Subject: Self-driving shelf robot

Hello,

We make serving trolleys and sell them through dealers to restaurants, care homes and clinics. Staff there lose hours carrying dishes and linen. We want a self-driving shelf robot with a touchscreen, 1,000 a year.

It carries 80 kg on four shelves, 20 kg each. A shelf takes our 400 x 300 mm crate, 150 mm high, and people must reach it from both sides of an aisle. The robot has to pass a 600 mm gap, turn round in an 800 mm dead end and stay under 1,400 mm high, so that staff see over it. Empty, it should weigh no more than 65 kg.

Laden, it does at least 1 m/s, climbs ramps of 1 in 12 and crosses door thresholds of 13 mm, bevelled 1:2. It must notice people and chair legs all round. A stop button within a standing person's reach halts it within 1 m on a level floor. On a ramp it stays put without power, yet staff can push it away with a flat battery. Things get spilled: IP43.

It runs ten hours at an average of 75 W, on 25.6 V, and charges within six hours on our existing dock. That gives 6 A through two spring contacts, 10 mm wide, which stand 20 mm out of its face at 110 and 143 mm above the floor. An infrared beacon sits midway between them. Allow for 25 mm of sideways error.

We are a sheet-metal and machining shop. A robot should cost us no more than EUR 4,500 to build, and all tooling together no more than EUR 250,000. Nobody on the line lifts over 25 kg. A dealer's technician must be able to change the battery in ten minutes with hand tools, without lifting the robot.

Regards,
Head of product

**Design reasoning**

**1. Loads from the ramp and the stop**

My weight list comes to about 62 kg empty, so 142 kg laden. A ramp of 1 in 12 is 4.8 degrees; I use 5. It pulls with 142 x 9.81 x sin 5° = 121 N. On wheels of 165 mm that is 10.0 N m, or 5.0 N m each. A stop from 1.2 m/s at 1.5 m/s² takes 1.2² / (2 x 1.5) = 0.48 m and 8.8 N m a wheel.

**2. Turning in a dead end**

Two driven wheels stand in the middle and a 75 mm caster near each corner. The furthest point, a lower corner of the head, is about 320 mm from the centre, so the robot turns in a circle of 640 mm. Driven wheels on the rear casters' line, 168 mm back, would need about 955 mm.

**3. Keeping the driven tyres on the floor**

Six wheels on a rigid frame would leave the driven ones hanging at a threshold. Sprung wheels press equally hard at any payload. A spring set to a third of the empty weight gives 203 N, and the laden ramp then needs a friction of 121 / 203 = 0.60. A stiffer spring takes weight off the empty robot's casters.

So each driven wheel shares a rocker with a front caster. The pivot is 82 mm from both axle and swivel, so grip grows with load: on the level, with the casters swung aside, the tyres carry 168 / 250 / 2 = 34% of the weight. Laden, the ramp then needs a friction of 121 / 474 = 0.26, and more where the slope takes load off the tyres.

- **Swing.** Going forward, tyre and caster touch the floor 146 mm apart. A 13 mm threshold tilts the rocker 5.1 degrees; with the body's own tilt that makes about 3.6 nose up and 6.4 nose down. Rubber buffers stop it at 3.8 and 7.
- **Pivot height.** At 190 mm, braking at the floor turns the rocker on to its caster instead of pitching the body over it. A damper under each tail slows the dive.
- **Shaft.** One stainless shaft runs through the frame. With 700 N a side, tripled for shocks, its 20 mm journal sees 2,100 x 21.7 / 785 = 58 MPa.

**4. A drive that leaves room for the battery**

Only 88 mm lie between tyre and frame wall. An in-line gearmotor would reach through the wall into the battery's space. A direct-drive hub motor sits inside the wheel: 8 N m rated against 5.0, 20 N m peak, 139 rpm for 1.2 m/s.

The hollow C45 axle lets the lead out. At the rocker's face, 1,200 N of shock load gives 1,200 x 52 / 457 = 137 MPa, under half the 305 MPa at which normalised C45 yields.

A spring-applied brake of 10 N m sits on each rocker. The pair holds 20 N m against 10.0. A button on the rear column lifts both brakes from the battery; with a flat battery, a T-handle at the back does so by cables and locks when turned.

**5. A frame round the battery**

Ten hours at 75 W need 750 Wh; a 25.6 V, 30 Ah pack holds 768. It slides between two 4 mm steel walls and out at the rear, held by a strap with two screws. Most of the electronics hang on the front and rear walls, where removing a shell bares them.

**6. Shelves open on both sides**

A single rear mast would carry 80 x 9.81 x 0.212 = 166 N m at its foot from centred loads. Two flat columns, front and rear, avoid that and leave both sides free. The trays tie them into a ladder.

- **Trays.** 2 mm aluminium, 500 x 424 mm, every 190 mm; steel ones would make the robot too heavy. The 11 mm side lips make their middle about five times as stiff, and with the crate's 300 mm side along the span the stress there is only 196 x (400 / 4 - 300 / 8) / 166 = 74 MPa, under half the yield of 160. With 20 kg a tray then sags about 1.8 mm. Shims fill the 1 mm at each end, so length errors don't bend the columns.
- **Columns.** One aluminium section gives both columns their screw ports, thick pads for the tray screws and grooves for the lights. That saves brackets at the foot and serves the cost limit.
- **Deck.** A 5 mm steel plate carries the columns. Two windows take out 2.5 kg.

**7. Seeing chair legs**

A scanner on the head would look over chair legs. I put it on top of the base, in an open slit with its window 239 to 258 mm above the floor. Four 17 mm hexagon posts carry the deck across the slit, and one central plug takes all the wiring up. These cost some view, but none straight ahead. A depth camera below the head looks down at the floor in front.

**8. Screen, stop and wiring**

The 10.1 inch screen leans back 21 degrees, with its middle 1,157 mm up. The stop button stands on the head's top edge. Its two contacts feed a safety relay, which orders the driver to stop at once, releases the brakes' springs after 1 s and cuts the drive supply after 2 s. Leads run in two tied looms along the frame walls, with rubber grommets at the windows.

**9. Meeting the dock**

Two brass bars, 68 mm long, cover 25 mm of error each way plus half a contact's width. They stand 3 to 5 mm out of the shell. The skirt below reaches about 6 mm further forward, which the dock's 20 mm contacts allow.

**10. Where the tooling money goes**

Nine moulds make only the visible covers. Two extrusion dies make columns and light covers. Nearly all the rest comes from laser, press brake and machine tools. The rocker is alike on both faces, so one milled piece serves left and right; one laser-cut lug serves eight places.

**Making**

- Frame: S235 plates, laser cut with tabs that locate them, welded and powder coated.
- Rockers: milled 6061. Axles, rims and hub covers: turned, then milled or drilled.
- Shells, deck cover, cap and pod: moulded ABS. Head: PC-ABS.
- Trays, of 5052 aluminium like the top plate, and steel brackets: laser cut, folded and powder coated.
- Bought: motor parts, brakes, casters, battery, sensors, computers, driver and relay.

**Assembly**

1. Weld and coat the frame; fit buffers, dampers and grommets.
2. Fit the top plate with the scanner, and the posts.
3. Build each rocker with brake, motor and caster on the bench; slide it on the shaft and fix it with one screw. Fit the rear casters.
4. Fit the electronics, looms and release cables.
5. Join columns and deck plate, set them on the posts, and lower the deck cover over them.
6. Fit brackets and trays, then cap, cameras and head.
7. Slide in the battery and close the two shells.

**Check against the brief**

- Four shelves, 20 kg each, crate size, both sides: met; 188 mm between shelves.
- 600 mm gap: met, 500 mm wide. Dead end: met, 640 mm. Height: met, about 1,260 mm over the stop button.
- Mass: as drawn about 62 kg against 65 by the weight list, to be checked on the scales; not shown with the changes asked for below. With trays and top plate of steel it would be 73 kg: the trays would weigh 4 x 0.5 x 0.424 x 2 x (7.85 - 2.7) = 8.7 kg more and the plate, on its 0.143 m² of 3 mm, 0.143 x 3 x (7.85 - 2.7) = 2.2 kg. The 3 kg to spare must cover those changes, whose weights are to be added up before release.
- Speed: met, 1.2 m/s. Ramp: met on torque; grip to be tested.
- Threshold: the swing suffices as drawn, but nose up by only 0.2 degrees, or 0.3 mm at the buffer, so the welded lugs' tolerance is to be worked out. It needs a friction of about 0.6, to be tested; if the tyres slip, they need a grippier rubber. A sharp 13 mm step is beyond it, and a sharp 10 mm one must be taken at 0.3 m/s or less.
- Stop button: met, about 1,250 mm up. Stop within 1 m: 0.48 m by calculation, to be tested. Down the ramp it takes about 1 m.
- Holding on the ramp without power: met on torque, twice what it takes; grip to be tested. Pushing with a flat battery: met, with the T-handle. Locked open, it lets a laden robot run off down the ramp with 121 N, so a lever at hand height that frees the brakes only while held must replace it; its hand force and its cable's way up through the scanner's slit are to be worked out.
- View all round: missed in part. Posts and plug shade about 32 degrees to the sides and rear. A second scanner must stand at the rear of the slit; its 2.5 W has to fit within the 75 W, and its lead's way through the rear wall and the full looms is to be worked out.
- IP43: missed underneath, where the wheel bays are open; spray from above to be tested. The boards need closed housings, and units and brakes must be bought to IP43; their heat is to be worked out, and so is room for a housing round the power board, which ends 2 mm from the rear shell's screw well.
- Run time: 10.2 h by calculation with a new pack, to be tested; 3% of wear takes it below ten. A larger pack must replace it; its room, its weight and a charge within six hours are to be worked out. Charging the drawn pack: 30 Ah / 6 A = 5 h with the robot switched off, to be tested. Dock: bars and sensor fit it; the camera pod reaches 57 mm further forward than the bars, so the room above the dock is to be checked.
- Lifting: the heaviest piece handled is the frame with its top plate and posts, about 15 kg; met if a lifting table sets the robot down on its wheels. Battery change: four screws, to be timed.
- Build cost and tooling: not costed; decisions 6 and 10 serve them, but quotes for parts, moulds and dies must show both limits kept before release.
- Known limits: the full 80 kg must lie within about 55 mm of the trays' middle, or the robot may fail to stop on the ramp. With steel trays and top plate, a 100 N push on the head's top edge would move it about 8 mm; aluminium is a third as stiff, so it may move up to 3 x 8 = 24 mm. Both are estimates to be tested. Load cells at the four posts must keep the robot off a ramp while its load lies too far out; their place in the posts and their leads are to be worked out, and they add cost.

**Runaways, blind angles, spills and run time**

The model that follows has none of the five changes asked for above: the held lever, the second scanner, the closed housings, the larger battery and the load cells. All five hold up its release.

design.py (build123d, millimetres) builds the pieces and their assembly, and ends with product, the parts list, where each made piece names the folder of its shop programs. Part 1 of 4:

FILE: design.py
"""ULog Deliver 80: a self-driving shelf robot with four trays, 80 kg payload. The front faces -y."""

import functools
import math

from build123d import *


SIDES = (-1, 1)
QUARTERS = [(sx, sy) for sy in SIDES for sx in SIDES]
CLEAR = {3: 3.4, 4: 4.5, 5: 5.5, 6: 6.6, 8: 9}  # clearance holes of metric screws
UP, DOWN = (Align.CENTER, Align.CENTER, Align.MIN), (Align.CENTER, Align.CENTER, Align.MAX)
DRAFT = 1.5
BOSS_DRAFT = 0.75
SLACK = {4: 5.5, 5: 5.8}  # holes in which a piece is set before its screws are tightened
CLINCH_HOLE, CLINCH_D, CLINCH_H = 4.2, 6.3, 1.5  # self-clinching M3 nuts and standoffs
PILOT, BOSS_D = 2.8, 7  # bosses for 3.5 tapping screws

# Base shell: a square with bowed sides; the profile is (inset from the skirt's edge, height)
BASE_PLAN = dict(half_x=246, half_y=248, front_bow=1400, side_bow=1400, corner=85)
SHELL_PROFILE = [(0, 28), (2.5, 76), (8, 83), (13, 190), (18.5, 196), (21, 197), (21.3, 200), (49, 224), (60, 229.5)]
SHELL_BLENDS = {76: 4, 83: 2, 190: 4, 224: 10}
SHELL_WALL, SHELL_RIM_INSET, SKIRT_Z = 3, 54, 34
SHELL_LEAN, SKIRT_FALL = 25, 0.6  # draft of the sides and of the lower edge
SEAM_GAP, LAP, LAP_PLAY = 0.4, 6, 0.3
TONGUE_Z, TONGUE_H, TONGUE_REACH, TONGUE_RUN = (55, 118), 5, 10, 125  # ribs that hold the front half's lap from inside
JAW_HALF, JAW_Y, JAW_T = 40, -232, 1.4  # two ribs in each skirt take a nose of the floor plate
SHELL_SCREWS = [(s * 211, 177) for s in SIDES]  # in the corners: hidden bosses in front, wells in the rear
SHELL_BOSS_D, SHELL_BOSS_L, WELL_D, NUT_D, NUT_L = 9, 85, 9, 5, 8
SHELL_BOSS_Y = -220
CARRIER_BOSSES = [(s * 36, z) for s in SIDES for z in (94, 162)]
BAR_L, BAR_H, BAR_DEPTH, BAR_Z, BAR_SCREW_X = 68, 10, 22, (110, 143), 24
BAR_R, BAR_CHAMFER = 3, 1
DOCK_D, DOCK_Z, DOCK_SCREW_X = 23, 126.5, 7
LENS_D, LENS_X, LENS_Z = 16, 13.5, 180
SWITCH_D, PANEL_DEPTH, PANEL = 22, 28, {"Main switch": (100, 124), "Charging socket": (134, 124)}  # in the rear
INSERT_W, INSERT_H, INSERT_R, INSERT_Y, INSERT_Z = 46, 54, 8, 34, 158
INSERT_RIM_W, INSERT_RIM_H = 2.4, 1.2

# Deck
DECK_PLAN = dict(half_x=224, half_y=249, front_bow=2000, side_bow=1400, corner=72)
DECK_Z0, DECK_Z1, DECK_WALL = 263, 300, 3
DECK_PLATE_Z, DECK_PLATE_T = 270, 5
DECK_WINDOW_X, DECK_WINDOW = 112, (144, 226, 30)  # lighten the plate between the posts
DECK_SCREW, DECK_WELL_D, DECK_HOLE_D = (187, 137), 9, 5.6  # wide holes: the moulding's length scatters
COLLAR_HALF, COLLAR_Y, COLLAR_T, COLLAR_SCREW = 130, 199, 2, (116, 223)

# Columns: one extruded section, y from its inner face
COLUMN_W, COLUMN_D, COLUMN_Y, COLUMN_TOP = 196, 28, 213, 1054
COLUMN_Z = DECK_PLATE_Z + DECK_PLATE_T
COLUMN_L = COLUMN_TOP - COLUMN_Z
COLUMN_WALL, COLUMN_PAD, COLUMN_R = 2.5, 5, 7
LINE_R, LINE_DEPTH = 0.6, 0.3  # a fine line up the inner face, over each pair of ports
CAMERA_PAD_W, CAMERA_PAD = 8, 4
PORT_X, PORT_Y = 70, (8.5, 20.5)  # screw ports
GROOVE_DEPTH, GROOVE_Y, GROOVE_W, GROOVE_MOUTH, GROOVE_LIP = 10, 11, 16, 13, 2
DIFFUSER_L = COLUMN_L - 2  # it grows 1.5 more than the column at 65 C
FOOT_HOLE_D, FOOT_HOLE_X, FOOT_HOLE_Z = 20, 14, 287  # USB and network plugs pass their bushes
LIGHT_HOLE_D, LIGHT_HOLE_Y, LIGHT_HOLE_Z, SLEEVE_L = 5, 14.5, 303, 24
LIGHT_Z = LIGHT_HOLE_Z + 8  # the strip starts above its wires' hole
CAP_H, CAP_CROWN, CAP_WALL, CAP_SEAT, CAP_EAVE, CAP_BLEND = 16, 10, 2.2, 2.5, 0.8, 1.2
BRAKE_BUTTON_Z, BRAKE_BUTTON_DEPTH = 1020, 15  # on the back of the rear column, under the hand that pushes

# Trays
TRAY_W, TRAY_L, TRAY_T, TRAY_BEND = 500, 424, 2, 2
SHIM_W, SHIM_Z, SHIM_T = 130, (4, 15), COLUMN_Y - TRAY_L / 2  # a tray goes in with room at each end; shims, thinner for a long tray, fill it
TRAY_Z, TRAY_PITCH, TRAYS = 326, 190, 4
TRAY_LEVELS = [TRAY_Z + k * TRAY_PITCH for k in range(TRAYS)]
SPARE_LEVEL = TRAY_Z + 1.5 * TRAY_PITCH
LIP_H, LIP_HALF = 11, 147
FLANGE_H, FLANGE_END_H, FLANGE_HALF = 16, 9, 168
TRAY_SCREW_X = (-57, -46, 46, 57)
TRAY_SCREW_UP, TRAY_SCREW_DOWN = 9, -10
LEDGE_W, LEDGE_H, LEDGE_REACH = 138, 20, 24

# Head: x across, y up the screen, z out of it
HEAD_W, HEAD_H, HEAD_R, HEAD_D, BEZEL_D, HEAD_WALL = 282, 188, 22, 46, 33, 2.5
HEAD_TILT, HEAD_AT = 21, (0, -260, 1157)
HEAD = Location(HEAD_AT, (90 - HEAD_TILT, 0, 0))
RIM_W, GLASS_T = 4, 2
LCD = (235, 143, 6)
MIC_X, MIC_Y = (-51, -17, 17, 51), 80
BUTTON_HOLE, BUTTON_DEPTH, STOP_X, POWER_X = 16.2, 19, 75, 104  # 16 mm panel switches, IEC 60947-5-1
HEAD_SCREWS = [(sx * 127, sy * 58) for sx, sy in QUARTERS]
HEAD_JOINT_Z = -17
TABLET_Y = 42
TABLET_SCREWS = [(sx * 55, TABLET_Y + sy * 22) for sx, sy in QUARTERS]
SPEAKER_X, SPEAKER_Y, SPEAKER_SCREW = 95, 42, 19
HEAD_BOSS_Z = -30
NECK_CABLE_D, NECK_CABLE_X = 16, 12
HEAD_PLATE_L, HEAD_PLATE_W, HEAD_PLATE_T = COLUMN_W - 8, 25, 5
PROP_X, PROP_SIZE, PROP_LAP = (60, 89.5, 119), (1.6, 8), 4  # ribs that prop the bezel's wall under the buttons

# Camera pod: x across, y up, z out of the column's face
POD_Z, POD_W, POD_H, POD_R, POD_WALL = 1007, 130, 90, 12, 2.2
POD = Location((0, -COLUMN_Y - COLUMN_D, POD_Z), (90, 0, 0))
POD_FACE = Plane(origin=(0, 14, 55), x_dir=(1, 0, 0), z_dir=(0, math.sin(math.radians(8)), math.cos(math.radians(8))))
POD_NOSE, POD_CHAMFER = (106, 57, 11), 5
HOOD, HOOD_MOUTH, HOOD_THROAT, HOOD_DEPTH, HOOD_MOUTH_Y = (92, 43, 6), (72, 30, 5), (46, 22, 4), 13, 2
SLOT_L, SLOT_H, SLOT_Y, SLOT_BLEND = 66, 6, -25, 0.8
PANE, PANE_T = (72, 18, 3), 1  # closes the slot from inside
BRIDGE_W, BRIDGE_L, BRIDGE_H = 84, 34, 1.2  # a step on the pod's top, close under the head
PLUG_SLOT = (14, 8)  # passes a USB-C plug
POD_SCREWS = [(s * 58.5, y) for s in SIDES for y in (-18, 30)]
POD_CAMERA_Y, POD_CAMERA_SCREW_X, POD_CABLE_Y, POD_CABLE_D = 17, 30, -7, FOOT_HOLE_D

# Welded frame: two side walls on a floor make the battery's tunnel, and two cross walls are halved over them
FRAME_T, FLOOR_Z, FLOOR_SPINE, FLOOR_NOSE = 4, 45, (92, 214), (44, 242)  # FLOOR_Z is its top
TOP_Z, TOP_T, TOP_INSET = 216, 3, 51.5
SIDE_X, SIDE_TOP, HALVING_Z = 80, TOP_Z - FRAME_T, 186  # SIDE_X is the inner face
SIDE_OUTLINE = [(-150, FLOOR_Z), (-186, 104), (-186, 204), (-178, SIDE_TOP), (192, SIDE_TOP), (200, 204), (208, 104), (208, FLOOR_Z)]
FRONT_Y, REAR_Y = -140, 125  # the cross walls' outer faces, which carry the electrics
WING_HALF, WING_Z, WING_SHOULDER = 218, 112, (192, 204)
FLANGE_X, FLANGE_Y = 178, 182
LARGE_WINDOW, SMALL_WINDOW, GROMMET_T, GROMMET_LIP = (60, 38, 6), (32, 26, 6), 1.5, 2.5  # every window that leads pass has a rubber grommet
FRONT_WINDOW_AT, REAR_WINDOW_AT, BRAKE_WINDOW_AT, BOARD_WINDOW_AT = (42, 76), (60, 187), (-4, 174), (162, 168)
LOOM_X, LOOM_Y, LOOM_Z, LOOM_D, THIN_LOOM_D = 66, -55, REAR_WINDOW_AT[1], 16, 13  # a loom climbs each side wall and runs back over the battery
TIES, TIE_HOLE, TIE_W = [(LOOM_Y, 135), (30, LOOM_Z), (111, LOOM_Z)], 6.4, 5
TAB_L, TAB_PLAY, TAB_SHORT = 30, 0.4, 0.5
FRONT_TAB_X, SIDE_TAB_Y, SEAT_TAB_Y = 50, (-90, 60, 170), 165
SEAT_Z, SEAT_T, SEAT_X, SEAT_Y, SEAT_ACCESS_D = 96, 6, 204, (113, 208), 16
LUG_L, LUG_W, LUG_TAB, LUG_HOLE, BUFFER_D, BUFFER_H = 44, 30, 20, 31, 20, 10
POST_X, POST_Y, POST_AF, POST_THREAD = 155, 168, 17, 18
POSTS = [(sx * POST_X, sy * POST_Y) for sx, sy in QUARTERS]
RIM_SEAL, DRAIN_Y = (5, 4.5), 40  # sponge strip under the shells' rim; where it ends, spills run off over the tyres
CARRIER_T, SPACER_D, WASHER_T = 4, 6, 0.8
LIDAR_Y, LIDAR_SCREW, LIDAR_CABLE_Y, LIDAR_CABLE_D, LIDAR_GASKET = -160, 26, -163, 18, (28, 42, 3)
MAST_THREAD, MAST_PLUG_D, MAST_PLUG_TOP = 32, 38, 294

# Casters: the rear ones stand under the posts; the front ones a little further in, as they swing toward the skirt with the rockers
CASTER_X, CASTER_Y, CASTER_D, CASTER_W, CASTER_TRAIL, CASTER_SCREW, CASTER_PLATE_T = POST_X, (-164, POST_Y), 75, 48, 18, (36, 25), 4
CASTERS = [(sx * CASTER_X, y) for y in CASTER_Y for sx in SIDES]
CASTER_SWING = (125, 160, 180, 180)

# Rockers: each carries a drive wheel and a front caster, so that the tyres bear a third of the weight at any load.
# The pivot lies high: braking then loads the front casters instead of tipping the body over it, and with centred loads the tyres slip before a rear caster lifts.
WHEEL_D, TRACK = 165, 390
AXLE_Z = WHEEL_D / 2
PIVOT_Y, PIVOT_Z = -82, 190
ROCK = (-3.8, 7)  # a 13 mm threshold, bevelled 1:2, takes -3.6 degrees under the front casters and 6.4 under the tyres; the foot of a 5 degree ramp -3.5
ROCKER_X, ROCKER_W = 123, 40
SHAFT_D, JOURNAL_D, JOURNAL_PLAY, SHAFT_THREAD, ROCKER_PLAY = 25, 20, 0.05, 20, 0.3
BUSH_D, BUSH_PRESS, BUSH_L, BUSH_FLANGE_D, BUSH_FLANGE_T, END_WASHER_T = 23, 0.05, 15, 30, 1.5, 3
CLAMP_L, CLAMP_T, CLAMP_SCREW, CLAMP_THREAD = 52, 8, (10, 17), 14
PAD_TOP, PAD_SCREW_Y = SEAT_Z + CLAMP_T, (-118, -86)
NOSE_Y, LEG_Y, LEG_Z, CROWN_Z, TAIL_Y, TAIL_Z = -128, 54, 48, PIVOT_Z + 19, 102, (146, 160)
ROCKER_OUTLINE = {(NOSE_Y, PAD_TOP): 1, (-66, PAD_TOP): 10, (-LEG_Y, LEG_Z): 6, (LEG_Y, LEG_Z): 6, (LEG_Y, TAIL_Z[0]): 10, (TAIL_Y, TAIL_Z[0]): 2, (TAIL_Y, TAIL_Z[1]): 2, (32, TAIL_Z[1]): 10, (8, 182): 10,
                  (-44, 182): 10, (-70, CROWN_Z): 10, (-97, CROWN_Z): 10, (NOSE_Y, 122): 6}  # corners and their radii
ROCKER_WINDOW_AT, ROCKER_WINDOW = (-57, 144), (78, 36)
STOP_Y = (-168, 88)  # a rubber buffer stands over the caster pad and another over the tail
DAMPER_D, DAMPER_L, DAMPER_ROD_D, DAMPER_CAP, DAMPER_STROKE = 16, 44, 5, (10, 5), (-14, 1)  # under the tail: it springs and damps the body's dive
DAMPER_Z = TAIL_Z[0] - DAMPER_CAP[1] + DAMPER_STROKE[0] - 1 - DAMPER_L

# Hub motor and brake: z along the axle, outward, from the middle of the tread
AXLE_D, AXLE_PLAY, AXLE_END_D, AXLE_FLATS, AXLE_BORE, AXLE_COLLAR_D, AXLE_TIP, SEAL_LEAD = 20, 0.02, 18, 16, 11, 26, 22.5, 15
AXLE_SLOT_W = AXLE_END_D + 0.1
AXLE_END, AXLE_NECK = (ROCKER_X + s * ROCKER_W / 2 - TRACK / 2 for s in SIDES)
STATOR_SEAT_D, STATOR_FLAT, STATOR_SEAT_Z, LEAD_SLOT, LEAD_SLOT_Z = 24, 10.5, -6, (10, 12), 1.5
LEAD_D, LEAD_SEAL_L, LEAD_HOLE_D = 8.5, 12, 40  # three cores of 1.5 mm2 and ten screened ones of 0.14
LEAD_HOLE_AT = (3, AXLE_Z + 2)  # in the side wall, amid the axle's swing
STATOR_D, STACK_W, STATOR_PRESS, WAVE_WASHER_T = 105, 26, 0.04, 1
BEARING_D, BEARING_W, BEARING_Z, BEARING_RELIEF_D, SEAL_D, SEAL_W = 42, 12, 10, 37, 30, 5  # 6004-2RS with C3 play, and a 20 x 30 x 5 lip seal
RIM_D, RIM_BORE, RIM_HALF, RIM_THREAD, TYRE_HALF = 136, 120, 22, 11, 23
COVER_D, COVER_T, COVER_SPIGOT, COVER_BOSS_D, COVER_NOSE_D = 140, 3, 5, 50, 46
COVER_SCREW_R, COVER_SCREWS = 64, 6
OUTER_NOSE_Z, INNER_NOSE_Z, SQUARE, SQUARE_L = 28, 38, 38, 9  # the inner cover's square drives the brake's disc
CORD, CORD_BORE, CORD_Z, CORD_GROOVE = 1.5, 117, 19.3, (2.1, 1.15)  # O-ring 117 x 1.5; its groove's width and depth
BEARING_SEAT_D, SPIGOT_D = BEARING_D - 0.02, RIM_BORE - 0.06  # N7: the outer rings turn, so they are the tight ones; the inner ones slide
BRAKE_D, BRAKE_W, BRAKE_SCREW_R, BRAKE_THREAD = 120, 22, 54, 10

# Hand release: a T-handle that stands out of the rear shell pulls both brakes' levers by Bowden cables
LEVER_Z, LEVER_W, LEVER_R, LEVER_PIN_D = 12, 6, 90, 5  # the yoke's place along the brake, and the cable's height over the axle
BOWDEN_D, BOWDEN_WIRE_D, BOWDEN_PITCH, ADJUSTER_THREAD, ADJUSTER_H = 5, 1.5, 6, 10, 8
RELEASE_AT, RELEASE_STROKE, RELEASE_GRIP, RELEASE_ROD_D, RELEASE_GUIDE = (52, 179), 8, (42, 12), 6, 40  # on the rear wall, beside the battery's strap
RELEASE_CASE, RELEASE_MASK, RELEASE_REACH = (47, 80), 104, 139  # how far behind the wall the case, the plate that masks the shell's slot, and the grip lie
RELEASE_SCREWS, RELEASE_FOOT_T = [(34.5, z) for z in (194, 202.5)], 2.5

# Battery, drive electrics and boards. On a cross wall: x across as one faces it, and the height
BATTERY, BATTERY_R, BATTERY_LUG_X = (156, 184, 120), 6, 22
BATTERY_Y, BATTERY_TOP = SEAT_T + BUFFER_H, FLOOR_Z + BATTERY[2]  # its front face, against two buffers
PAD, PAD_R, PAD_T, PAD_SQUEEZE = (46, 50), 6, 10, 3
STRAP_W, STRAP_T, STRAP_SCREWS = 50, 3, [(s * 14, 187) for s in SIDES]
STRAP_Y, STRAP_Z = BATTERY_Y + BATTERY[1] + PAD_T - PAD_SQUEEZE, BATTERY_TOP + PAD_T - PAD_SQUEEZE
FRONT_UNITS = {  # middle, case, and the screws in its flange
    "Motor driver": ((0, 149), (116, 96, 31), [(sx * 65, sy * 30) for sx, sy in QUARTERS]),
    "Contactor": ((-33, 75), (52, 44, 40), [(s * 32, 0) for s in SIDES]),
    "Navigation computer": ((148, 166), (84, 74, 44), [(sx * 48, sy * 24) for sx, sy in QUARTERS]),
    "Safety relay": ((-148, 166), (84, 74, 28), [(sx * 48, sy * 24) for sx, sy in QUARTERS])}
REAR_UNITS = {"Converter": ((144, 184), (76, 36, 28), [(s * 44, 0) for s in SIDES])}
FLOOR_UNITS = {"Shell plug": ((-52, -203), (36, 18, 16), [(s * 24, 0) for s in SIDES]),
               "Brake chopper": ((-30, -104), (64, 48, 22), [(s * 38, 0) for s in SIDES])}
UNITS, UNIT_FLANGE_T, SOCKET_DEPTH = FRONT_UNITS | REAR_UNITS | FLOOR_UNITS, 2, 2
HEAVY_D = 5.2  # 6 mm2 wire
SOCKETS = {  # place on the unit's face, and the lead's diameter
    "Motor driver": dict(left=(44, 2, LEAD_D), right=(21, 2, LEAD_D), plus=(-22, -30, HEAVY_D), minus=(-4, -20, HEAVY_D), brakes=(0, 30, 3), can=(-16, 14, 3), stop=(-46, 30, 3), chopper=(48, -32, 5)),
    "Contactor": dict(feed=(14, -8, HEAVY_D), load=(-2, 4, HEAVY_D), coil=(-18, 12, 3.5)),
    "Navigation computer": dict(lidar=(-30, 24, 4), camera=(-30, 10, 3.5), network=(-30, -20, 4.5), pod=(-12, -20, 3.5), depth=(4, -20, 3.5), supply=(20, -20, 4), serial=(34, -20, 3)),
    "Safety relay": dict(driver=(30, 24, 3), contactor=(30, -4, 3.5), button=(8, -20, 3.5), supply=(-10, -20, 4.5), release=(28, -26, 2.4)),
    "Converter": dict(feed=(-30, 6, 4), computer=(-14, -4, 4), head=(2, 6, 4), controller=(28, -6, 3)),
    "Shell plug": dict(bars=(-10, 0, 5), dock=(4, 0, 2.4)),
    "Brake chopper": dict(bus=(24, 16, 5))}
STANDOFF_H, BOARD_T = 12, 1.6
POWER_BOARD, POWER_AT, FUSE_AT = (112, 92), (-146, 152), (22, 2)
POWER_HOLES = [(sx * 47, sy * 40) for sx, sy in QUARTERS]
POWER_PLUGS = dict(battery=(36, -18), drive=(36, 22), switch=(-13, -6), converter=(-26, -6), socket=(-34, -24), bars=(-34, -38),
                   link=(-26, 39), relay=(-4, 39), driver=(12, 39), left=(-50, 24), right=(-50, 12), release=(-50, 0))
CONTROL_BOARD, CONTROL_AT = (120, 54), (154, 133)
CONTROL_HOLES = [(sx * 55, sy * 22) for sx, sy in QUARTERS]
CONTROL_PLUGS = dict(link=(-29, 21), can=(54, 7), battery=(54, -7), lights=(-54, 0), supply=(-40, -21), dock=(-22, -21), computer=(30, -21))
BOARD_SCREWS = [(at[0] + x, at[1] + y) for at, holes in ((POWER_AT, POWER_HOLES), (CONTROL_AT, CONTROL_HOLES)) for x, y in holes]


# ---------------------------------------------------------------- outlines

def bowed(half_x, half_y, front_bow, side_bow, corner, inset=0, z=0, lean=0):
    """A square with bowed sides and round corners. With lean: its front half, whose sides are widest that far behind the middle."""
    front, side = Vector(0, front_bow - half_y), Vector(half_x - side_bow, lean)
    a, b, span = front_bow - corner, side_bow - corner, (side - front).length
    way = (side - front) / span
    along = (a * a - b * b + span * span) / (2 * span)
    hub = front + way * along + Vector(-way.Y, way.X) * math.sqrt(a * a - along * along)
    p, q = [hub + (hub - centre).normalized() * (corner - inset) for centre in (front, side)]
    end = Vector(side.X + side_bow - inset, lean)
    with BuildSketch(Plane.XY.offset(z)) as outline:
        with BuildLine():
            ThreePointArc((-p.X, p.Y), (0, inset - half_y), p)
            for s in SIDES:
                RadiusArc((s * p.X, p.Y), (s * q.X, q.Y), -s * (corner - inset))
                RadiusArc((s * q.X, q.Y), (s * end.X, end.Y) if lean else (s * q.X, -q.Y), -s * (side_bow - inset))
                if not lean:
                    RadiusArc((s * q.X, -q.Y), (s * p.X, -p.Y), -s * (corner - inset))
            if lean:
                Line(end, (-end.X, end.Y))
            else:
                ThreePointArc((-p.X, -p.Y), (0, half_y - inset), (p.X, -p.Y))
        make_face()
    return outline.sketch


def rounded(size, inset=0, on=Plane.XY):
    """A rectangle (width, height, corner radius), made smaller all round by inset."""
    with BuildSketch(on) as outline:
        RectangleRounded(size[0] - 2 * inset, size[1] - 2 * inset, size[2] - inset)
    return outline.sketch


def shifted(line, depth):
    """A polyline moved to its right by depth."""
    points = [Vector(p) for p in line]
    normals = [Vector((b - a).Y, -(b - a).X).normalized() for a, b in zip(points, points[1:])]
    pairs = zip([normals[0], *normals], [*normals, normals[-1]])
    return [tuple(p + (m + n) * depth / (1 + m.dot(n)))[:2] for p, (m, n) in zip(points, pairs)]


def slope(height, angle=DRAFT):
    return height * math.tan(math.radians(angle))


def bosses(on, spots, d, height, hole=0):
    """Tapered bosses with their tips on a plane and their roots height behind it."""
    with BuildPart() as part:
        with Locations(on), Locations(*spots):
            Cone(d / 2 + slope(height, BOSS_DRAFT), d / 2, height, align=(Align.CENTER, Align.CENTER, Align.MAX))
            if hole:
                Cone(hole / 2 - slope(height, 0.55), hole / 2, height, align=(Align.CENTER, Align.CENTER, Align.MAX), mode=Mode.SUBTRACT)
    return part.part


# ---------------------------------------------------------------- base shell

SKIRT_EDGE = Plane(Location((0, 0, SKIRT_Z), (SKIRT_FALL, 0, 0)))


@functools.cache
def shell_body(depth=0):
    """The front half of the base as a solid, depth under its skin."""
    with BuildPart() as body:
        loft([bowed(**BASE_PLAN, inset=inset, z=z, lean=SHELL_LEAN) for inset, z in shifted(SHELL_PROFILE, depth)], ruled=True)
        if not depth:
            for z, radius in SHELL_BLENDS.items():
                fillet(body.edges().filter_by(GeomType.CIRCLE).filter_by_position(Axis.Z, z - 0.01, z + 0.01), radius)
    return body.part


def shell_inset(z):
    """How far the skin lies inside the skirt's edge at a height."""
    (i0, z0), (i1, z1) = next(pair for pair in zip(SHELL_PROFILE, SHELL_PROFILE[1:]) if pair[1][1] > z)
    return i0 + (i1 - i0) * (z - z0) / (z1 - z0)


def shell_skin_y(z):
    return shell_inset(z) - BASE_PLAN["half_y"]


def rib(*rows):
    """A tapered rib along y, through rows (y, x0, x1, z0, z1)."""
    with BuildPart() as part:
        for y, x0, x1, z0, z1 in rows:
            with BuildSketch(Plane.XZ.offset(-y)):
                with Locations(((x0 + x1) / 2, (z0 + z1) / 2)):
                    Rectangle(abs(x1 - x0), abs(z1 - z0))
        loft(ruled=True)
    return part.part


def shell_bosses(y, spots, d, length, hole=0):
    """Bosses with their tips at y, which run forward into the wall."""
    return bosses(Plane((0, y, 0), x_dir=(1, 0, 0), z_dir=(0, 1, 0)), [(x, -z) for x, z in spots], d, length, hole)


def half_shell(seam_y, screw_y, boss_d, *more):
    """What both halves share: wall, open top, lower edge, the jaws for the floor's nose, and a webbed boss in each corner."""
    middle, root = FLOOR_Z - FRAME_T / 2, -BASE_PLAN["half_y"]
    with BuildPart() as lugs:
        add([shell_bosses(screw_y, SHELL_SCREWS, boss_d, SHELL_BOSS_L), *more])
        for s, (x, z) in zip(SIDES, SHELL_SCREWS):
            add(rib((screw_y - 1, x, x + s * 20, z - 0.7, z + 0.7), (screw_y - 60, x, x + s * 20, z - 1.3, z + 1.3)))
            mouth, throat = FRAME_T / 2 + 0.9, FRAME_T / 2 + 0.05
            add(rib((JAW_Y, -JAW_HALF, JAW_HALF, middle + s * mouth, middle + s * (mouth + JAW_T)), (root, -JAW_HALF - 1, JAW_HALF + 1, middle + s * throat, middle + s * (mouth + JAW_T + 0.2))))
        add(shell_body(SHELL_WALL / 2), mode=Mode.INTERSECT)
    with BuildPart() as shell:
        add(shell_body())
        add(shell_body(SHELL_WALL), mode=Mode.SUBTRACT)
        extrude(bowed(**BASE_PLAN, inset=SHELL_RIM_INSET, z=200, lean=SHELL_LEAN), 40, mode=Mode.SUBTRACT)
        split(bisect_by=Plane.XZ.offset(-seam_y))
        split(bisect_by=SKIRT_EDGE)
        add(lugs.part)
    return shell.part


def make_front_shell():
    with BuildPart() as outer_lap:
        with Locations((0, -SEAM_GAP / 2, 0)):
            Box(600, 10, 600, align=(Align.CENTER, Align.MIN, Align.MIN))
        add(shell_body((SHELL_WALL + LAP_PLAY) / 2), mode=Mode.SUBTRACT)
    with BuildPart() as shell:
        add(half_shell(LAP - SEAM_GAP / 2, FRONT_Y, SHELL_BOSS_D, shell_bosses(SHELL_BOSS_Y, CARRIER_BOSSES, BOSS_D, 30, PILOT)))
        add(outer_lap.part, mode=Mode.SUBTRACT)
        with Locations(*[Location((x, FRONT_Y, z), (90, 0, 0)) for x, z in SHELL_SCREWS]):  # a brass insert sits in each boss, which is cored on down to the wall
            Cylinder(NUT_D / 2, NUT_L + 1, align=UP, mode=Mode.SUBTRACT)
            Cone(NUT_D / 2 - 0.1, NUT_D / 2 - 0.1 - slope(40, BOSS_DRAFT), 40, align=UP, mode=Mode.SUBTRACT)
        with BuildSketch(Plane.XZ.offset(225)):
            with Locations(*[(0, z) for z in BAR_Z]):
                RectangleRounded(BAR_L + 0.8, BAR_H + 0.8, BAR_R + 0.4)
            with Locations((0, DOCK_Z)):
                Circle(DOCK_D / 2 + 0.4)
            with Locations(*[(s * LENS_X, LENS_Z) for s in SIDES]):
                Circle(LENS_D / 2 + 0.4)
        extrude(amount=25, mode=Mode.SUBTRACT)
    return shell.part


def side_place(side):
    """Where a side insert sits in the rear shell, before that is turned to the rear: z points out of the wall."""
    bow = BASE_PLAN["side_bow"]
    turn = math.degrees(math.asin((INSERT_Y + SHELL_LEAN) / bow))
    return Pos(side * (BASE_PLAN["half_x"] - bow), SHELL_LEAN, INSERT_Z) * Rot(0, 0, side * (90 - turn)) * Pos(0, shell_inset(INSERT_Z) - bow, 0) * Rot(90, 0, 0)


def switch_place(name):
    """On the skin of the rear shell, before that is turned to the rear: z points out of the wall."""
    bow, (x, z) = BASE_PLAN["front_bow"], PANEL[name]
    lean = math.degrees(math.atan(shell_inset(z + 1) - shell_inset(z)))
    radius = bow - shell_inset(z)
    return Pos(0, bow - BASE_PLAN["half_y"], z) * Rot(0, 0, math.degrees(math.asin(x / radius))) * Pos(0, -radius, 0) * Rot(90 - lean, 0, 0)


def screw_wells(more=0):
    return shell_bosses(-REAR_Y - SHELL_WALL + more, SHELL_SCREWS, WELL_D + more, SHELL_BOSS_L)


def make_rear_shell():
    """Drawn facing the front, like the other half."""
    lap_y = -SEAM_GAP / 2 - LAP
    with BuildPart() as inner_lap:
        with Locations((0, lap_y, 0)):
            Box(600, 10, 600, align=(Align.CENTER, Align.MIN, Align.MIN))
        add(shell_body((SHELL_WALL - LAP_PLAY) / 2), mode=Mode.INTERSECT)
    ribs, tongues = [], []
    for s, z in [(s, z) for s in SIDES for z in TONGUE_Z]:
        wall = BASE_PLAN["half_x"] - shell_inset(z) - SHELL_WALL - 0.2
        crest = wall - TONGUE_H
        ribs.append(rib((lap_y, s * crest, s * (wall + 5), z - 0.8, z + 0.8), (-TONGUE_RUN, s * (crest - 1.3), s * (wall + 5), z - 2, z + 2)))
        tongues.append(rib((lap_y, s * crest, s * (wall - LAP_PLAY), z - 0.8, z + 0.8), (TONGUE_REACH, s * (crest + 0.2), s * (wall - 1.3), z - 0.63, z + 0.63)))
    with BuildPart() as shell:
        add(half_shell(-SEAM_GAP / 2, -REAR_Y, WELL_D + 4, *ribs))
        add([inner_lap.part, screw_wells()], mode=Mode.SUBTRACT)
        add(tongues)
        with BuildSketch(Plane.XZ.offset(REAR_Y)):
            with Locations(*SHELL_SCREWS):
                Circle(SLACK[4] / 2)
        extrude(amount=SHELL_WALL, mode=Mode.SUBTRACT)
        with BuildSketch(Plane.XZ.offset(222)):
            for middle in [(switch_place(name) * Pos(0, 0, -SHELL_WALL / 2)).position for name in PANEL]:
                with Locations((middle.X, middle.Z)):
                    Circle(SWITCH_D / 2 + 0.3)
            with Locations(RELEASE_AT):
                SlotOverall(*(size + 3 for size in RELEASE_GRIP))
        extrude(amount=25, mode=Mode.SUBTRACT)
        for side in SIDES:
            extrude(rounded((INSERT_W, INSERT_H, INSERT_R), on=Plane(side_place(side))), 8, dir=(1, 0, 0), both=True, mode=Mode.SUBTRACT)
    return shell.part


def make_side_insert():
    """A shallow grey pan in a raised frame; its flange is bonded to the inside of the wall, whose cone it follows."""
    def layer(outside, inside, inset, draft=BOSS_DRAFT):
        with BuildPart() as skin:
            add(side_place(1).inverse() * shell_body(outside))
            add(side_place(1).inverse() * shell_body(inside), mode=Mode.SUBTRACT)
            loft([rounded((INSERT_W, INSERT_H, INSERT_R), inset + slope(z + SHELL_WALL, draft), Plane.XY.offset(z)) for z in (-12, 12)], ruled=True, mode=Mode.INTERSECT)
        return skin.part

    with BuildPart() as insert:
        add(layer(SHELL_WALL + 0.05, SHELL_WALL + 1.6, -4))
        add(layer(-INSERT_RIM_H, SHELL_WALL + 1, 0.3))
        add(layer(-INSERT_RIM_H - 1, 0.6, 0.4 + INSERT_RIM_W, -BOSS_DRAFT), mode=Mode.SUBTRACT)
        add(layer(2.4, SHELL_WALL + 3, 2.1), mode=Mode.SUBTRACT)
    return insert.part


# ---------------------------------------------------------------- deck

@functools.cache
def deck_body(depth=0):
    """The deck as a solid, depth under its skin, with the beds of the two collars sunk in its top."""
    below, top = (5 if depth else 0), DECK_Z1 - depth
    with BuildPart() as body:
        loft([bowed(**DECK_PLAN, inset=depth + slope(z - DECK_Z0), z=z) for z in (DECK_Z0 - below, top)], ruled=True)
        fillet(body.edges().group_by(Axis.Z)[-1], 1.5)
        with BuildSketch(Plane.XY.offset(top - COLLAR_T)):
            with Locations(*[(0, s * (COLLAR_Y + 50)) for s in SIDES]):
                RectangleRounded(2 * (COLLAR_HALF + 0.4 + depth), 2 * (50.4 + depth), 8.4 + depth)
        extrude(amount=5, mode=Mode.SUBTRACT)
    return body.part


DECK_SCREWS = [(sx * DECK_SCREW[0], sy * DECK_SCREW[1]) for sx, sy in QUARTERS]
COLLAR_SCREWS = [(sx * COLLAR_SCREW[0], sy * COLLAR_SCREW[1]) for sx, sy in QUARTERS]


def make_deck_cover():
    seat = Plane.XY.offset(COLUMN_Z).reverse()
    with BuildPart() as cover:
        add(deck_body())
        add(deck_body(DECK_WALL), mode=Mode.SUBTRACT)
        add(bosses(seat, DECK_SCREWS, DECK_WELL_D + 4, DECK_Z1 - COLUMN_Z - 1))
        add(bosses(seat, COLLAR_SCREWS, DECK_HOLE_D + 4, DECK_Z1 - COLUMN_Z - COLLAR_T - 1))
        add(bosses(seat.offset(-DECK_WALL), DECK_SCREWS, DECK_WELL_D, DECK_Z1 - COLUMN_Z), mode=Mode.SUBTRACT)
        add(bosses(seat.offset(1), COLLAR_SCREWS, DECK_HOLE_D, DECK_Z1 - COLUMN_Z + 2), mode=Mode.SUBTRACT)
        with Locations(*[(x, y, COLUMN_Z) for x, y in DECK_SCREWS]):
            Cylinder(DECK_HOLE_D / 2, 10, mode=Mode.SUBTRACT)
        for s in SIDES:
            extrude(column_outline(-1, Plane.XY.offset(DECK_Z1 - COLLAR_T - DECK_WALL - 1) * Rot(0, 0, 90 - 90 * s) * Pos(0, COLUMN_Y)), 8, mode=Mode.SUBTRACT)
    return cover.part


def make_collar():
    """The flat trim round a column's foot, drawn for the rear one."""
    with BuildPart() as collar:
        with BuildSketch() as plate:
            with Locations((0, COLLAR_Y + 50)):
                RectangleRounded(2 * COLLAR_HALF, 100, 8)
            add(bowed(**DECK_PLAN, inset=slope(DECK_Z1 - DECK_Z0)), mode=Mode.INTERSECT)
            fillet(plate.vertices().group_by(Axis.Y)[-1], 2)
            add(column_outline(-0.6, Plane.XY * Pos(0, COLUMN_Y)), mode=Mode.SUBTRACT)
            with Locations(*[(s * COLLAR_SCREW[0], COLLAR_SCREW[1]) for s in SIDES]):
                Circle(CLEAR[4] / 2, mode=Mode.SUBTRACT)
        extrude(amount=COLLAR_T)
    return collar.part


# ---------------------------------------------------------------- columns and trays

def column_outline(inset=0, on=Plane.XY):
    """The column's envelope: well rounded at its outer face, nearly square at the inner one."""
    with BuildSketch(Plane(on) if isinstance(on, Location) else on) as outline:
        with Locations((0, COLUMN_D / 2)):
            Rectangle(COLUMN_W - 2 * inset, COLUMN_D - 2 * inset)
        fillet(outline.vertices().group_by(Axis.Y)[-1], COLUMN_R - inset)
        fillet(outline.vertices().group_by(Axis.Y)[0], max(1.5 - inset, 0.8))
    return outline.sketch


@functools.cache
def column_section():
    """Three chambers, thick pads for the tray and camera screws, four screw ports and a light groove in each edge."""
    half, wall = COLUMN_W / 2, COLUMN_WALL
    with BuildSketch() as room:
        with Locations((0, COLUMN_D / 2)):
            Rectangle(2 * (half - GROOVE_DEPTH - wall), COLUMN_D - 2 * wall)
        for s in SIDES:
            with Locations((s * PORT_X, COLUMN_D / 2)):
                Rectangle(9, COLUMN_D, mode=Mode.SUBTRACT)
            with Locations((s * (PORT_X + 40) / 2, 0)):
                Rectangle(PORT_X - 40, 2 * COLUMN_PAD, mode=Mode.SUBTRACT)
            with Locations((s * POD_CAMERA_SCREW_X, COLUMN_D)):
                Rectangle(CAMERA_PAD_W, 2 * CAMERA_PAD, mode=Mode.SUBTRACT)
        fillet(room.vertices(), 0.7)
    with BuildSketch() as section:
        add(column_outline())
        add(room.sketch, mode=Mode.SUBTRACT)
        for s in SIDES:
            with Locations((s * (half - (GROOVE_DEPTH + GROOVE_LIP) / 2), GROOVE_Y)):
                RectangleRounded(GROOVE_DEPTH - GROOVE_LIP, GROOVE_W, 0.5, mode=Mode.SUBTRACT)
            with Locations((s * half, GROOVE_Y)):
                Rectangle(3 * GROOVE_LIP, GROOVE_MOUTH, mode=Mode.SUBTRACT)
            with Locations(*[(s * PORT_X, y) for y in PORT_Y]):
                Circle(2.1, mode=Mode.SUBTRACT)
            with Locations((s * PORT_X, LINE_DEPTH - LINE_R)):
                Circle(LINE_R, mode=Mode.SUBTRACT)
    return section.sketch


PORTS = [(s * PORT_X, y) for s in SIDES for y in PORT_Y]
PORT_THREAD = 20
TRAY_HOLES = [(x, z + up) for z in [*TRAY_LEVELS, SPARE_LEVEL] for up in (TRAY_SCREW_UP, TRAY_SCREW_DOWN) for x in TRAY_SCREW_X]
FOOT_HOLES = [(s * FOOT_HOLE_X, FOOT_HOLE_Z) for s in SIDES]
POD_HOLES = [(x, POD_Z + y) for x, y in POD_SCREWS]
POD_CAMERA_HOLES = [(s * POD_CAMERA_SCREW_X, POD_Z + POD_CAMERA_Y) for s in SIDES]
POD_ACCESS_D = 7.5


@functools.cache
def column_body():
    """What both columns share, drawn at its height above the floor, with its inner face on y = 0."""
    with BuildPart() as column:
        extrude(Pos(0, 0, COLUMN_Z) * column_section(), COLUMN_L)
        for z in (COLUMN_Z, COLUMN_TOP):
            with Locations(*[(x, y, z) for x, y in PORTS]):
                Cylinder(2.5, 2 * PORT_THREAD, mode=Mode.SUBTRACT)
        with BuildSketch(Plane.XZ):
            with Locations(*TRAY_HOLES):
                Circle(2)
            with Locations(*FOOT_HOLES):
                Circle(FOOT_HOLE_D / 2)
        extrude(amount=-COLUMN_PAD - 1, mode=Mode.SUBTRACT)
        with Locations(Location((0, LIGHT_HOLE_Y, LIGHT_HOLE_Z), (0, 90, 0))):
            Cylinder(LIGHT_HOLE_D / 2, COLUMN_W + 2, mode=Mode.SUBTRACT)
    return column.part


def make_rear_column():
    with BuildPart() as column:
        add(column_body())
        with BuildSketch(Plane.XZ.offset(-COLUMN_D)):
            with Locations((0, BRAKE_BUTTON_Z)):
                Circle(BUTTON_HOLE / 2)
        extrude(amount=COLUMN_WALL, mode=Mode.SUBTRACT)
    return column.part


def make_front_column():
    with BuildPart() as column:
        add(column_body())
        with BuildSketch(Plane.XZ):
            with Locations(*POD_HOLES):
                Circle(POD_ACCESS_D / 2)
        extrude(amount=-COLUMN_PAD - 1, mode=Mode.SUBTRACT)
        with BuildSketch(Plane.XZ.offset(-COLUMN_D)):
            with Locations(*POD_HOLES):
                Circle(2)
            with Locations(*POD_CAMERA_HOLES):
                Circle(1.5)
            with Locations((0, POD_Z + POD_CABLE_Y)):
                Circle(POD_CABLE_D / 2)
        extrude(amount=CAMERA_PAD + 1, mode=Mode.SUBTRACT)
    return column.part


@functools.cache
def diffuser_section():
    """A hat section whose legs stand on the groove's floor, x = 0."""
    wide, narrow, step = GROOVE_W / 2 - 0.25, GROOVE_MOUTH / 2 - 0.2, GROOVE_DEPTH - GROOVE_LIP - 0.2
    half = [(0.3, wide - 1.3), (0.3, wide), (step, wide), (step, narrow), (GROOVE_DEPTH + 0.2, narrow)]
    inner = [(GROOVE_DEPTH - 1.2, narrow - 1.3), (step - 1.3, narrow - 1.3), (step - 1.3, wide - 1.3)]
    with BuildSketch() as section:
        Polygon(*[(x, -y) for x, y in half], *half[::-1], *inner[::-1], *[(x, -y) for x, y in inner], align=None)
        fillet(section.vertices(), 0.4)
    return section.sketch


def make_diffuser():
    with BuildPart() as strip:
        extrude(diffuser_section(), DIFFUSER_L, dir=(0, 0, 1))
    return strip.part


@functools.cache
def cap_body(depth=0):
    radius = ((COLUMN_W / 2) ** 2 + CAP_CROWN**2) / (2 * CAP_CROWN)
    with BuildPart() as body:
        loft([column_outline(depth + slope(z) - CAP_EAVE, Plane.XY.offset(z)) for z in (-3 if depth else 0, CAP_H + CAP_CROWN + 2)], ruled=True)
        with Locations(Location((0, 0, CAP_H + CAP_CROWN - radius), (90, 0, 0))):
            Cylinder(radius - depth, 100, mode=Mode.INTERSECT)
        if not depth:
            fillet(body.faces().sort_by(Axis.Z)[-1].edges(), CAP_BLEND)
    return body.part


def make_column_cap():
    with BuildPart() as wells:
        add(bosses(Plane.XY.reverse(), [(s * PORT_X, -PORT_Y[1]) for s in SIDES], 12.4, 30))
        add(cap_body(CAP_WALL / 2), mode=Mode.INTERSECT)
    with BuildPart() as cap:
        add(cap_body())
        add(cap_body(CAP_WALL), mode=Mode.SUBTRACT)
        add(wells.part)
        with Locations(*[(s * PORT_X, PORT_Y[1], CAP_SEAT) for s in SIDES]):
            Cone(4.5, 4.5 + slope(30, BOSS_DRAFT), 30, align=(Align.CENTER, Align.CENTER, Align.MIN), mode=Mode.SUBTRACT)
            Cylinder(CLEAR[5] / 2, 10, mode=Mode.SUBTRACT)
    return cap.part


def folded(line, t, radius, on):
    """The section of folded sheet: one face follows the line, the metal lies to its right, and each corner is bent to the inner radius."""
    other = shifted(line, t)
    with BuildSketch(on) as section:
        Polygon(*line, *other[::-1], align=None)
        for a, b, c, d in zip(line, line[1:], line[2:], other[1:]):
            left = (b[0] - a[0]) * (c[1] - b[1]) > (b[1] - a[1]) * (c[0] - b[0])
            for corner, r in ((b, radius + t * (not left)), (d, radius + t * left)):
                fillet(section.vertices().sort_by_distance((*corner, 0))[0], r)
    return section.sketch


def make_tray():
    """One blank: rounded corners, a low lip on each side and a tapered flange against each column."""
    x, y, bend = TRAY_W / 2, TRAY_L / 2, TRAY_T + TRAY_BEND
    edge_x, edge_y = x - bend - 4, y - bend - 1
    with BuildPart() as lips:
        extrude(folded([(x, LIP_H), (x, 0), (-x, 0), (-x, LIP_H)], TRAY_T, TRAY_BEND, Plane.XZ), LIP_HALF, both=True)
        fillet(lips.edges().filter_by(Axis.X).group_by(Axis.Z)[-1], 2)
    with BuildPart() as flanges:
        extrude(folded([(y, FLANGE_H), (y, 0), (-y, 0), (-y, FLANGE_H)], TRAY_T, TRAY_BEND, Plane.YZ), FLANGE_HALF, both=True)
        with BuildSketch(Plane.XZ) as taper:
            half = [(FLANGE_HALF, -1), (FLANGE_HALF, FLANGE_END_H), (COLUMN_W / 2, FLANGE_H)]
            Polygon(*half, *[(-u, v) for u, v in half[::-1]], align=None)
            fillet(taper.vertices().group_by(Axis.Y)[1], 3)
            with Locations(*[(u, TRAY_SCREW_UP) for u in TRAY_SCREW_X]):
                Circle(CLEAR[4] / 2, mode=Mode.SUBTRACT)
        extrude(amount=TRAY_L, both=True, mode=Mode.INTERSECT)
    with BuildPart() as tray:
        with BuildSketch():
            RectangleRounded(2 * edge_x, 2 * edge_y, edge_y - LIP_HALF + 12)
        extrude(amount=TRAY_T)
        add([lips.part, flanges.part])
    return tray.part


def make_tray_shim():
    """A comb that drops over a tray's four screws, behind its flange."""
    with BuildPart() as shim:
        with BuildSketch():
            with Locations((0, sum(SHIM_Z) / 2)):
                RectangleRounded(SHIM_W, SHIM_Z[1] - SHIM_Z[0], 1)
            with Locations(*[(x, TRAY_SCREW_UP - 5) for x in TRAY_SCREW_X]):
                SlotCenterToCenter(10, CLEAR[4], rotation=90, mode=Mode.SUBTRACT)
        extrude(amount=SHIM_T)
    return shim.part


def make_tray_bracket():
    """The angle that a tray rests on, drawn against the rear column."""
    with BuildPart() as bracket:
        extrude(folded([(-LEDGE_REACH, 0), (0, 0), (0, -LEDGE_H)], TRAY_T, TRAY_BEND, Plane.YZ), LEDGE_W / 2, both=True)
        fillet(bracket.edges().filter_by(Axis.Y).group_by(Axis.Z)[0] + bracket.edges().filter_by(Axis.Z).group_by(Axis.Y)[0], 5)
        with BuildSketch(Plane.XZ):
            with Locations(*[(x, TRAY_SCREW_DOWN) for x in TRAY_SCREW_X]):
                Circle(CLEAR[4] / 2)
        extrude(amount=TRAY_T, mode=Mode.SUBTRACT)
    return bracket.part


# ---------------------------------------------------------------- head and pod

HEAD_SIZE = (HEAD_W, HEAD_H, HEAD_R)
GLASS_INSET = slope(BEZEL_D) + RIM_W - 0.5


def in_head(y, z):
    """A point of the robot's middle plane in the head's y and z."""
    point = (HEAD.inverse() * Pos(0, y, z)).position
    return point.Y, point.Z


def button_place(x):
    """On the head's top wall, z pointing out of it."""
    return Location((x, HEAD_H / 2 - slope(BEZEL_D - BUTTON_DEPTH), -BUTTON_DEPTH), (DRAFT - 90, 0, 0))


@functools.cache
def bezel_body(depth=0):
    front = -(GLASS_T + 0.3 + depth) if depth else 0
    with BuildPart() as body:
        loft([rounded(HEAD_SIZE, depth + slope(z + BEZEL_D), Plane.XY.offset(z)) for z in (-BEZEL_D - (4 if depth else 0), front)], ruled=True)
        if not depth:
            fillet(body.edges().group_by(Axis.Z)[-1], 2)
    return body.part


def make_head_bezel():
    with BuildPart() as bezel:
        add(bezel_body())
        add(bezel_body(HEAD_WALL), mode=Mode.SUBTRACT)
        add(bosses(Plane.XY.offset(HEAD_JOINT_Z).reverse(), HEAD_SCREWS, BOSS_D, -HEAD_JOINT_Z - GLASS_T - 1, PILOT))
        extrude(rounded(HEAD_SIZE, GLASS_INSET - 0.4, Plane.XY.offset(-GLASS_T - 0.3)), 5, mode=Mode.SUBTRACT)
        with BuildSketch():
            RectangleRounded(LCD[0] + 2, LCD[1] + 2, 2)
            with Locations(*[(x, MIC_Y) for x in MIC_X]):
                Circle(1.25)
        extrude(amount=-8, mode=Mode.SUBTRACT)
        with BuildSketch(Plane.XZ.offset(-HEAD_H / 2)):
            with Locations(*[(x, -BUTTON_DEPTH) for x in (STOP_X, POWER_X)]):
                Circle(BUTTON_HOLE / 2)
        extrude(amount=2 * HEAD_WALL, mode=Mode.SUBTRACT)
    return bezel.part

@functools.cache
def head_back_body(depth=0):
    """The shallow back of the head and the wedge that carries it on the column."""
    inside = -HEAD_D + 5
    heel = in_head(-COLUMN_Y - COLUMN_D - 1, COLUMN_TOP)
    wedge = [(heel[0] - 1, inside + 8), heel, in_head(-COLUMN_Y, COLUMN_TOP), in_head(-COLUMN_Y, COLUMN_TOP + 140)]
    with BuildPart() as neck:
        with BuildSketch(Plane.YZ):
            Polygon(*shifted(wedge, -depth), align=None)
        extrude(amount=COLUMN_W, both=True)
        with BuildSketch(Plane.XZ):
            half = [(COLUMN_W / 2 + 0.5 - depth, inside), (COLUMN_W / 2 + 0.5 - depth - slope(50), inside - 50)]
            Polygon(*half, *[(-u, v) for u, v in half[::-1]], align=None)
        extrude(amount=HEAD_H, both=True, mode=Mode.INTERSECT)
        if not depth:
            fillet(neck.faces().sort_by(SortBy.AREA)[-2].edges().sort_by(Axis.X)[::3], 2)
    with BuildPart() as body:
        loft([rounded(HEAD_SIZE, depth + 0.4 + slope(-BEZEL_D - z, 2 * DRAFT), Plane.XY.offset(z)) for z in (depth - HEAD_D, -BEZEL_D + (4 if depth else 0))], ruled=True)
        fillet(body.edges().group_by(Axis.Z)[0], 4 - depth)
        add(neck.part)
    return body.part


NECK_FLOOR = HEAD.inverse() * Location((0, -COLUMN_Y, COLUMN_TOP), (0, 0, 180))
SPEAKER_SCREWS = [(s * SPEAKER_X, SPEAKER_Y + u * SPEAKER_SCREW) for s, u in QUARTERS]


def head_back_moulding():
    with BuildPart() as back:
        add(head_back_body())
        add(head_back_body(HEAD_WALL), mode=Mode.SUBTRACT)
        add(bosses(Plane.XY.offset(HEAD_JOINT_Z), HEAD_SCREWS, 11, HEAD_D + HEAD_JOINT_Z - 1))
        add(bosses(Plane.XY.offset(HEAD_JOINT_Z - HEAD_WALL), HEAD_SCREWS, 7.2, HEAD_D), mode=Mode.SUBTRACT)
        with Locations(*[(x, y, HEAD_JOINT_Z) for x, y in HEAD_SCREWS]):
            Cylinder(2, 10, mode=Mode.SUBTRACT)
        add(bosses(Plane.XY.offset(HEAD_BOSS_Z), TABLET_SCREWS + SPEAKER_SCREWS, BOSS_D, HEAD_D + HEAD_BOSS_Z - 1, PILOT))
        with BuildSketch(Plane.XY.offset(PROP_LAP - BEZEL_D)):
            with Locations(*[(x, HEAD_H / 2 - HEAD_WALL - slope(PROP_LAP) - 0.15) for x in PROP_X]):
                Rectangle(*PROP_SIZE, align=(Align.CENTER, Align.MAX))
        extrude(amount=BEZEL_D - PROP_LAP - HEAD_D + HEAD_WALL - 0.5, taper=-0.6)
        with BuildSketch(Plane.XY.offset(-HEAD_D)):  # speaker slots
            with Locations(*[(s * SPEAKER_X, SPEAKER_Y) for s in SIDES]), GridLocations(0, 5, 1, 5):
                SlotOverall(22, 2)
        extrude(amount=HEAD_WALL + 0.5, mode=Mode.SUBTRACT)
    return back.part


def make_head_back():
    with BuildPart() as back:
        add(head_back_moulding())
        with BuildSketch(Plane(NECK_FLOOR).offset(-1)):
            with Locations(*PORTS):
                Circle(CLEAR[5] / 2)
            with Locations(*[(s * NECK_CABLE_X, COLUMN_D / 2) for s in SIDES]):
                Circle(NECK_CABLE_D / 2)
        extrude(amount=HEAD_WALL + 2, mode=Mode.SUBTRACT)
    return back.part


def pod_sections(depth):
    """Root, nose and face, depth under the skin."""
    return [rounded((POD_W, POD_H, POD_R), depth * 1.1, Plane.XY.offset(-0.5 if depth else 0)), rounded(POD_NOSE, depth * 1.1, POD_FACE.offset(-POD_CHAMFER - depth * 0.2)),
            rounded(POD_NOSE, POD_CHAMFER + depth * 0.5, POD_FACE.offset(-depth * 1.4))]


@functools.cache
def pod_body(depth=0):
    """A blunt pyramid with a chamfered nose and a step on top; its long lower slope looks at the floor."""
    with BuildPart() as bridge:
        for z in (-0.5 if depth else 0, BRIDGE_L - depth):
            with BuildSketch(Plane.XY.offset(z)):
                with Locations((0, POD_H / 2 + BRIDGE_H - depth - slope(z, BOSS_DRAFT))):
                    RectangleRounded(BRIDGE_W - 2 * (depth + slope(z)), 16, 1, align=(Align.CENTER, Align.MAX))
        loft(ruled=True)
    with BuildPart() as body:
        loft(pod_sections(depth), ruled=True)
        if not depth:
            fillet([e for e in body.edges() if abs(POD_FACE.to_local_coords(e @ 0.5).Z + POD_CHAMFER) < 0.01], POD_CHAMFER)
        add(bridge.part)
    return body.part


def make_pod():
    with BuildPart() as lugs:
        add(bosses(Plane.XY.reverse(), [(x, -y) for x, y in POD_SCREWS], BOSS_D, 55, PILOT))
        add(pod_body(POD_WALL / 2), mode=Mode.INTERSECT)
    with BuildPart() as pod:
        add(pod_body())
        add(pod_body(POD_WALL), mode=Mode.SUBTRACT)
        add(lugs.part)
        extrude(rounded(HOOD, -0.55, POD_FACE.offset(-1.5)), 10, dir=(0, 0, 1), mode=Mode.SUBTRACT)
        extrude(rounded(HOOD, 2.5, POD_FACE.offset(-6)), 10, dir=(0, 0, 1), mode=Mode.SUBTRACT)
        with BuildSketch(Plane.XY.offset(15)):
            with Locations((0, SLOT_Y)):
                SlotOverall(SLOT_L, SLOT_H)
        extrude(amount=40, mode=Mode.SUBTRACT)
        lips = [wire for face in pod.faces() for wire in face.inner_wires() if abs(wire.bounding_box().center().Y - SLOT_Y) < 1]
        fillet(max(lips, key=lambda wire: wire.bounding_box().max.Z).edges(), SLOT_BLEND)
    return pod.part


def pane_place():
    """Behind the slot, on the inside of the pod's lower slope: z points into the pod."""
    root, nose = (section.edges().sort_by(Axis.Y)[0].center() for section in pod_sections(POD_WALL)[:2])
    run = nose - root
    return Plane(root + run * (SLOT_Y - root.Y) / run.Y, x_dir=(1, 0, 0), z_dir=(0, run.Z, -run.Y)).location


def make_pod_window():
    with BuildPart() as pane:
        extrude(rounded(PANE), PANE_T)
    return pane.part


HOOD_FLOOR = Plane(origin=(0, POD_CAMERA_Y, POD_FACE.origin.Z - HOOD_DEPTH))


def make_camera_hood():
    """The black funnel in the pod's nose, in a flat border; drawn in the pod's place."""
    mouth = Plane(POD_FACE.location * Pos(0, HOOD_MOUTH_Y))
    with BuildPart() as hood:
        extrude(rounded(HOOD, 0, POD_FACE.offset(-1.5)), 1.5, dir=(0, 0, 1))
        loft([rounded(HOOD_THROAT, -2, HOOD_FLOOR), rounded(HOOD_MOUTH, -1.2, mouth.offset(-1.5))], ruled=True)
        loft([rounded(HOOD_THROAT, 0, HOOD_FLOOR), rounded(HOOD_MOUTH, 0, mouth.offset(0.1))], ruled=True, mode=Mode.SUBTRACT)
    return hood.part


def make_head_plate():
    """Holds the floor of the neck down out to its side walls, which carry the head."""
    with BuildPart() as plate:
        with BuildSketch():
            with Locations((0, HEAD_WALL + 0.5 + HEAD_PLATE_W / 2)):
                RectangleRounded(HEAD_PLATE_L, HEAD_PLATE_W, 3)
            with Locations(*PORTS):
                Circle(CLEAR[5] / 2, mode=Mode.SUBTRACT)
            with Locations((0, COLUMN_D / 2)):
                SlotCenterToCenter(2 * NECK_CABLE_X, NECK_CABLE_D + 1, mode=Mode.SUBTRACT)
        extrude(amount=HEAD_PLATE_T)
    return plate.part


DOWN_TILT, DOWN_ROOT_Y, DOWN_LEG, DOWN_SCREW = 45, -30, 36, (31, 28)  # the depth camera sees the floor from 0.4 to 2 m ahead
DOWN_FACE = Location((0, DOWN_ROOT_Y, 0), (90 - DOWN_TILT, 0, 0))


def make_camera_bracket():
    """Lies on the column inside the pod."""
    tip = (DOWN_FACE * Pos(0, DOWN_LEG)).position
    with BuildPart() as bracket:
        extrude(folded([(tip.Y, tip.Z), (DOWN_ROOT_Y, 0), (POD_CAMERA_Y + 10, 0)][::-1], TRAY_T, TRAY_BEND, Plane.YZ), 38, both=True)
        with BuildSketch():
            with Locations(*[(s * POD_CAMERA_SCREW_X, POD_CAMERA_Y) for s in SIDES]):
                Circle(CLEAR[3] / 2)
            with Locations((0, POD_CABLE_Y)):
                Circle(POD_CABLE_D / 2)
        extrude(amount=TRAY_T, mode=Mode.SUBTRACT)
        with BuildSketch(Plane(DOWN_FACE)):
            with Locations(*[(s * DOWN_SCREW[0], DOWN_SCREW[1]) for s in SIDES]):
                Circle(CLINCH_HOLE / 2)
            with Locations((0, DOWN_SCREW[1] - 1)):
                SlotOverall(*PLUG_SLOT)
        extrude(amount=-TRAY_T, mode=Mode.SUBTRACT)
    return bracket.part


# ---------------------------------------------------------------- chassis

FRONT_WALL = Location((0, FRONT_Y, 0), (90, 0, 0))  # the walls' outer faces: y up, z out of them
REAR_WALL = Rot(0, 0, 180) * Location((0, -REAR_Y, 0), (90, 0, 0))
SIDE_OUT = SIDE_X + FRAME_T
TAB_H = FRAME_T - TAB_SHORT
STOPS = [(y, PIVOT_Z - (PIVOT_Z - face) / math.cos(math.radians(angle)) + slope(y + s * BUFFER_D / 2 - PIVOT_Y, angle) + BUFFER_H)
         for s, y, face, angle in zip(SIDES, STOP_Y, (PAD_TOP, TAIL_Z[1]), ROCK)]  # the lugs' undersides, over caster pad and tail
DAMPER_SEAT = (STOP_Y[1], DAMPER_Z - SEAT_T)
CASTER_SCREWS = [(sx * CASTER_SCREW[0], sy * CASTER_SCREW[1]) for sx, sy in QUARTERS]


def unit_screws(units):
    return [(at[0] + x, at[1] + y) for at, _, screws in units.values() for x, y in screws]


def make_floor_plate():
    """The battery slides on it; a nose at each end carries a shell's skirt."""
    with BuildPart() as floor:
        with BuildSketch(Plane.XY.offset(FLOOR_Z - FRAME_T)) as plate:
            Rectangle(2 * FLOOR_SPINE[0], 2 * FLOOR_SPINE[1])
            Rectangle(2 * FLOOR_NOSE[0], 2 * FLOOR_NOSE[1])
            fillet(plate.vertices(), 6)
            for s in SIDES:
                with Locations(*[(s * (SIDE_X + FRAME_T / 2), y) for y in SIDE_TAB_Y]):
                    Rectangle(FRAME_T + TAB_PLAY, TAB_L + TAB_PLAY, mode=Mode.SUBTRACT)
                with Locations((s * FRONT_TAB_X, FRONT_Y + FRAME_T / 2)):
                    Rectangle(TAB_L + TAB_PLAY, FRAME_T + TAB_PLAY, mode=Mode.SUBTRACT)
                with Locations((s * BATTERY_LUG_X, SEAT_T / 2)):
                    Rectangle(LUG_TAB + TAB_PLAY, SEAT_T + TAB_PLAY, mode=Mode.SUBTRACT)
            with Locations((0, STRAP_Y + STRAP_T / 2)):
                Rectangle(STRAP_W + 2, STRAP_T + 1, mode=Mode.SUBTRACT)
            with Locations(*unit_screws(FLOOR_UNITS)):
                Circle(2, mode=Mode.SUBTRACT)
        extrude(amount=FRAME_T)
    return floor.part
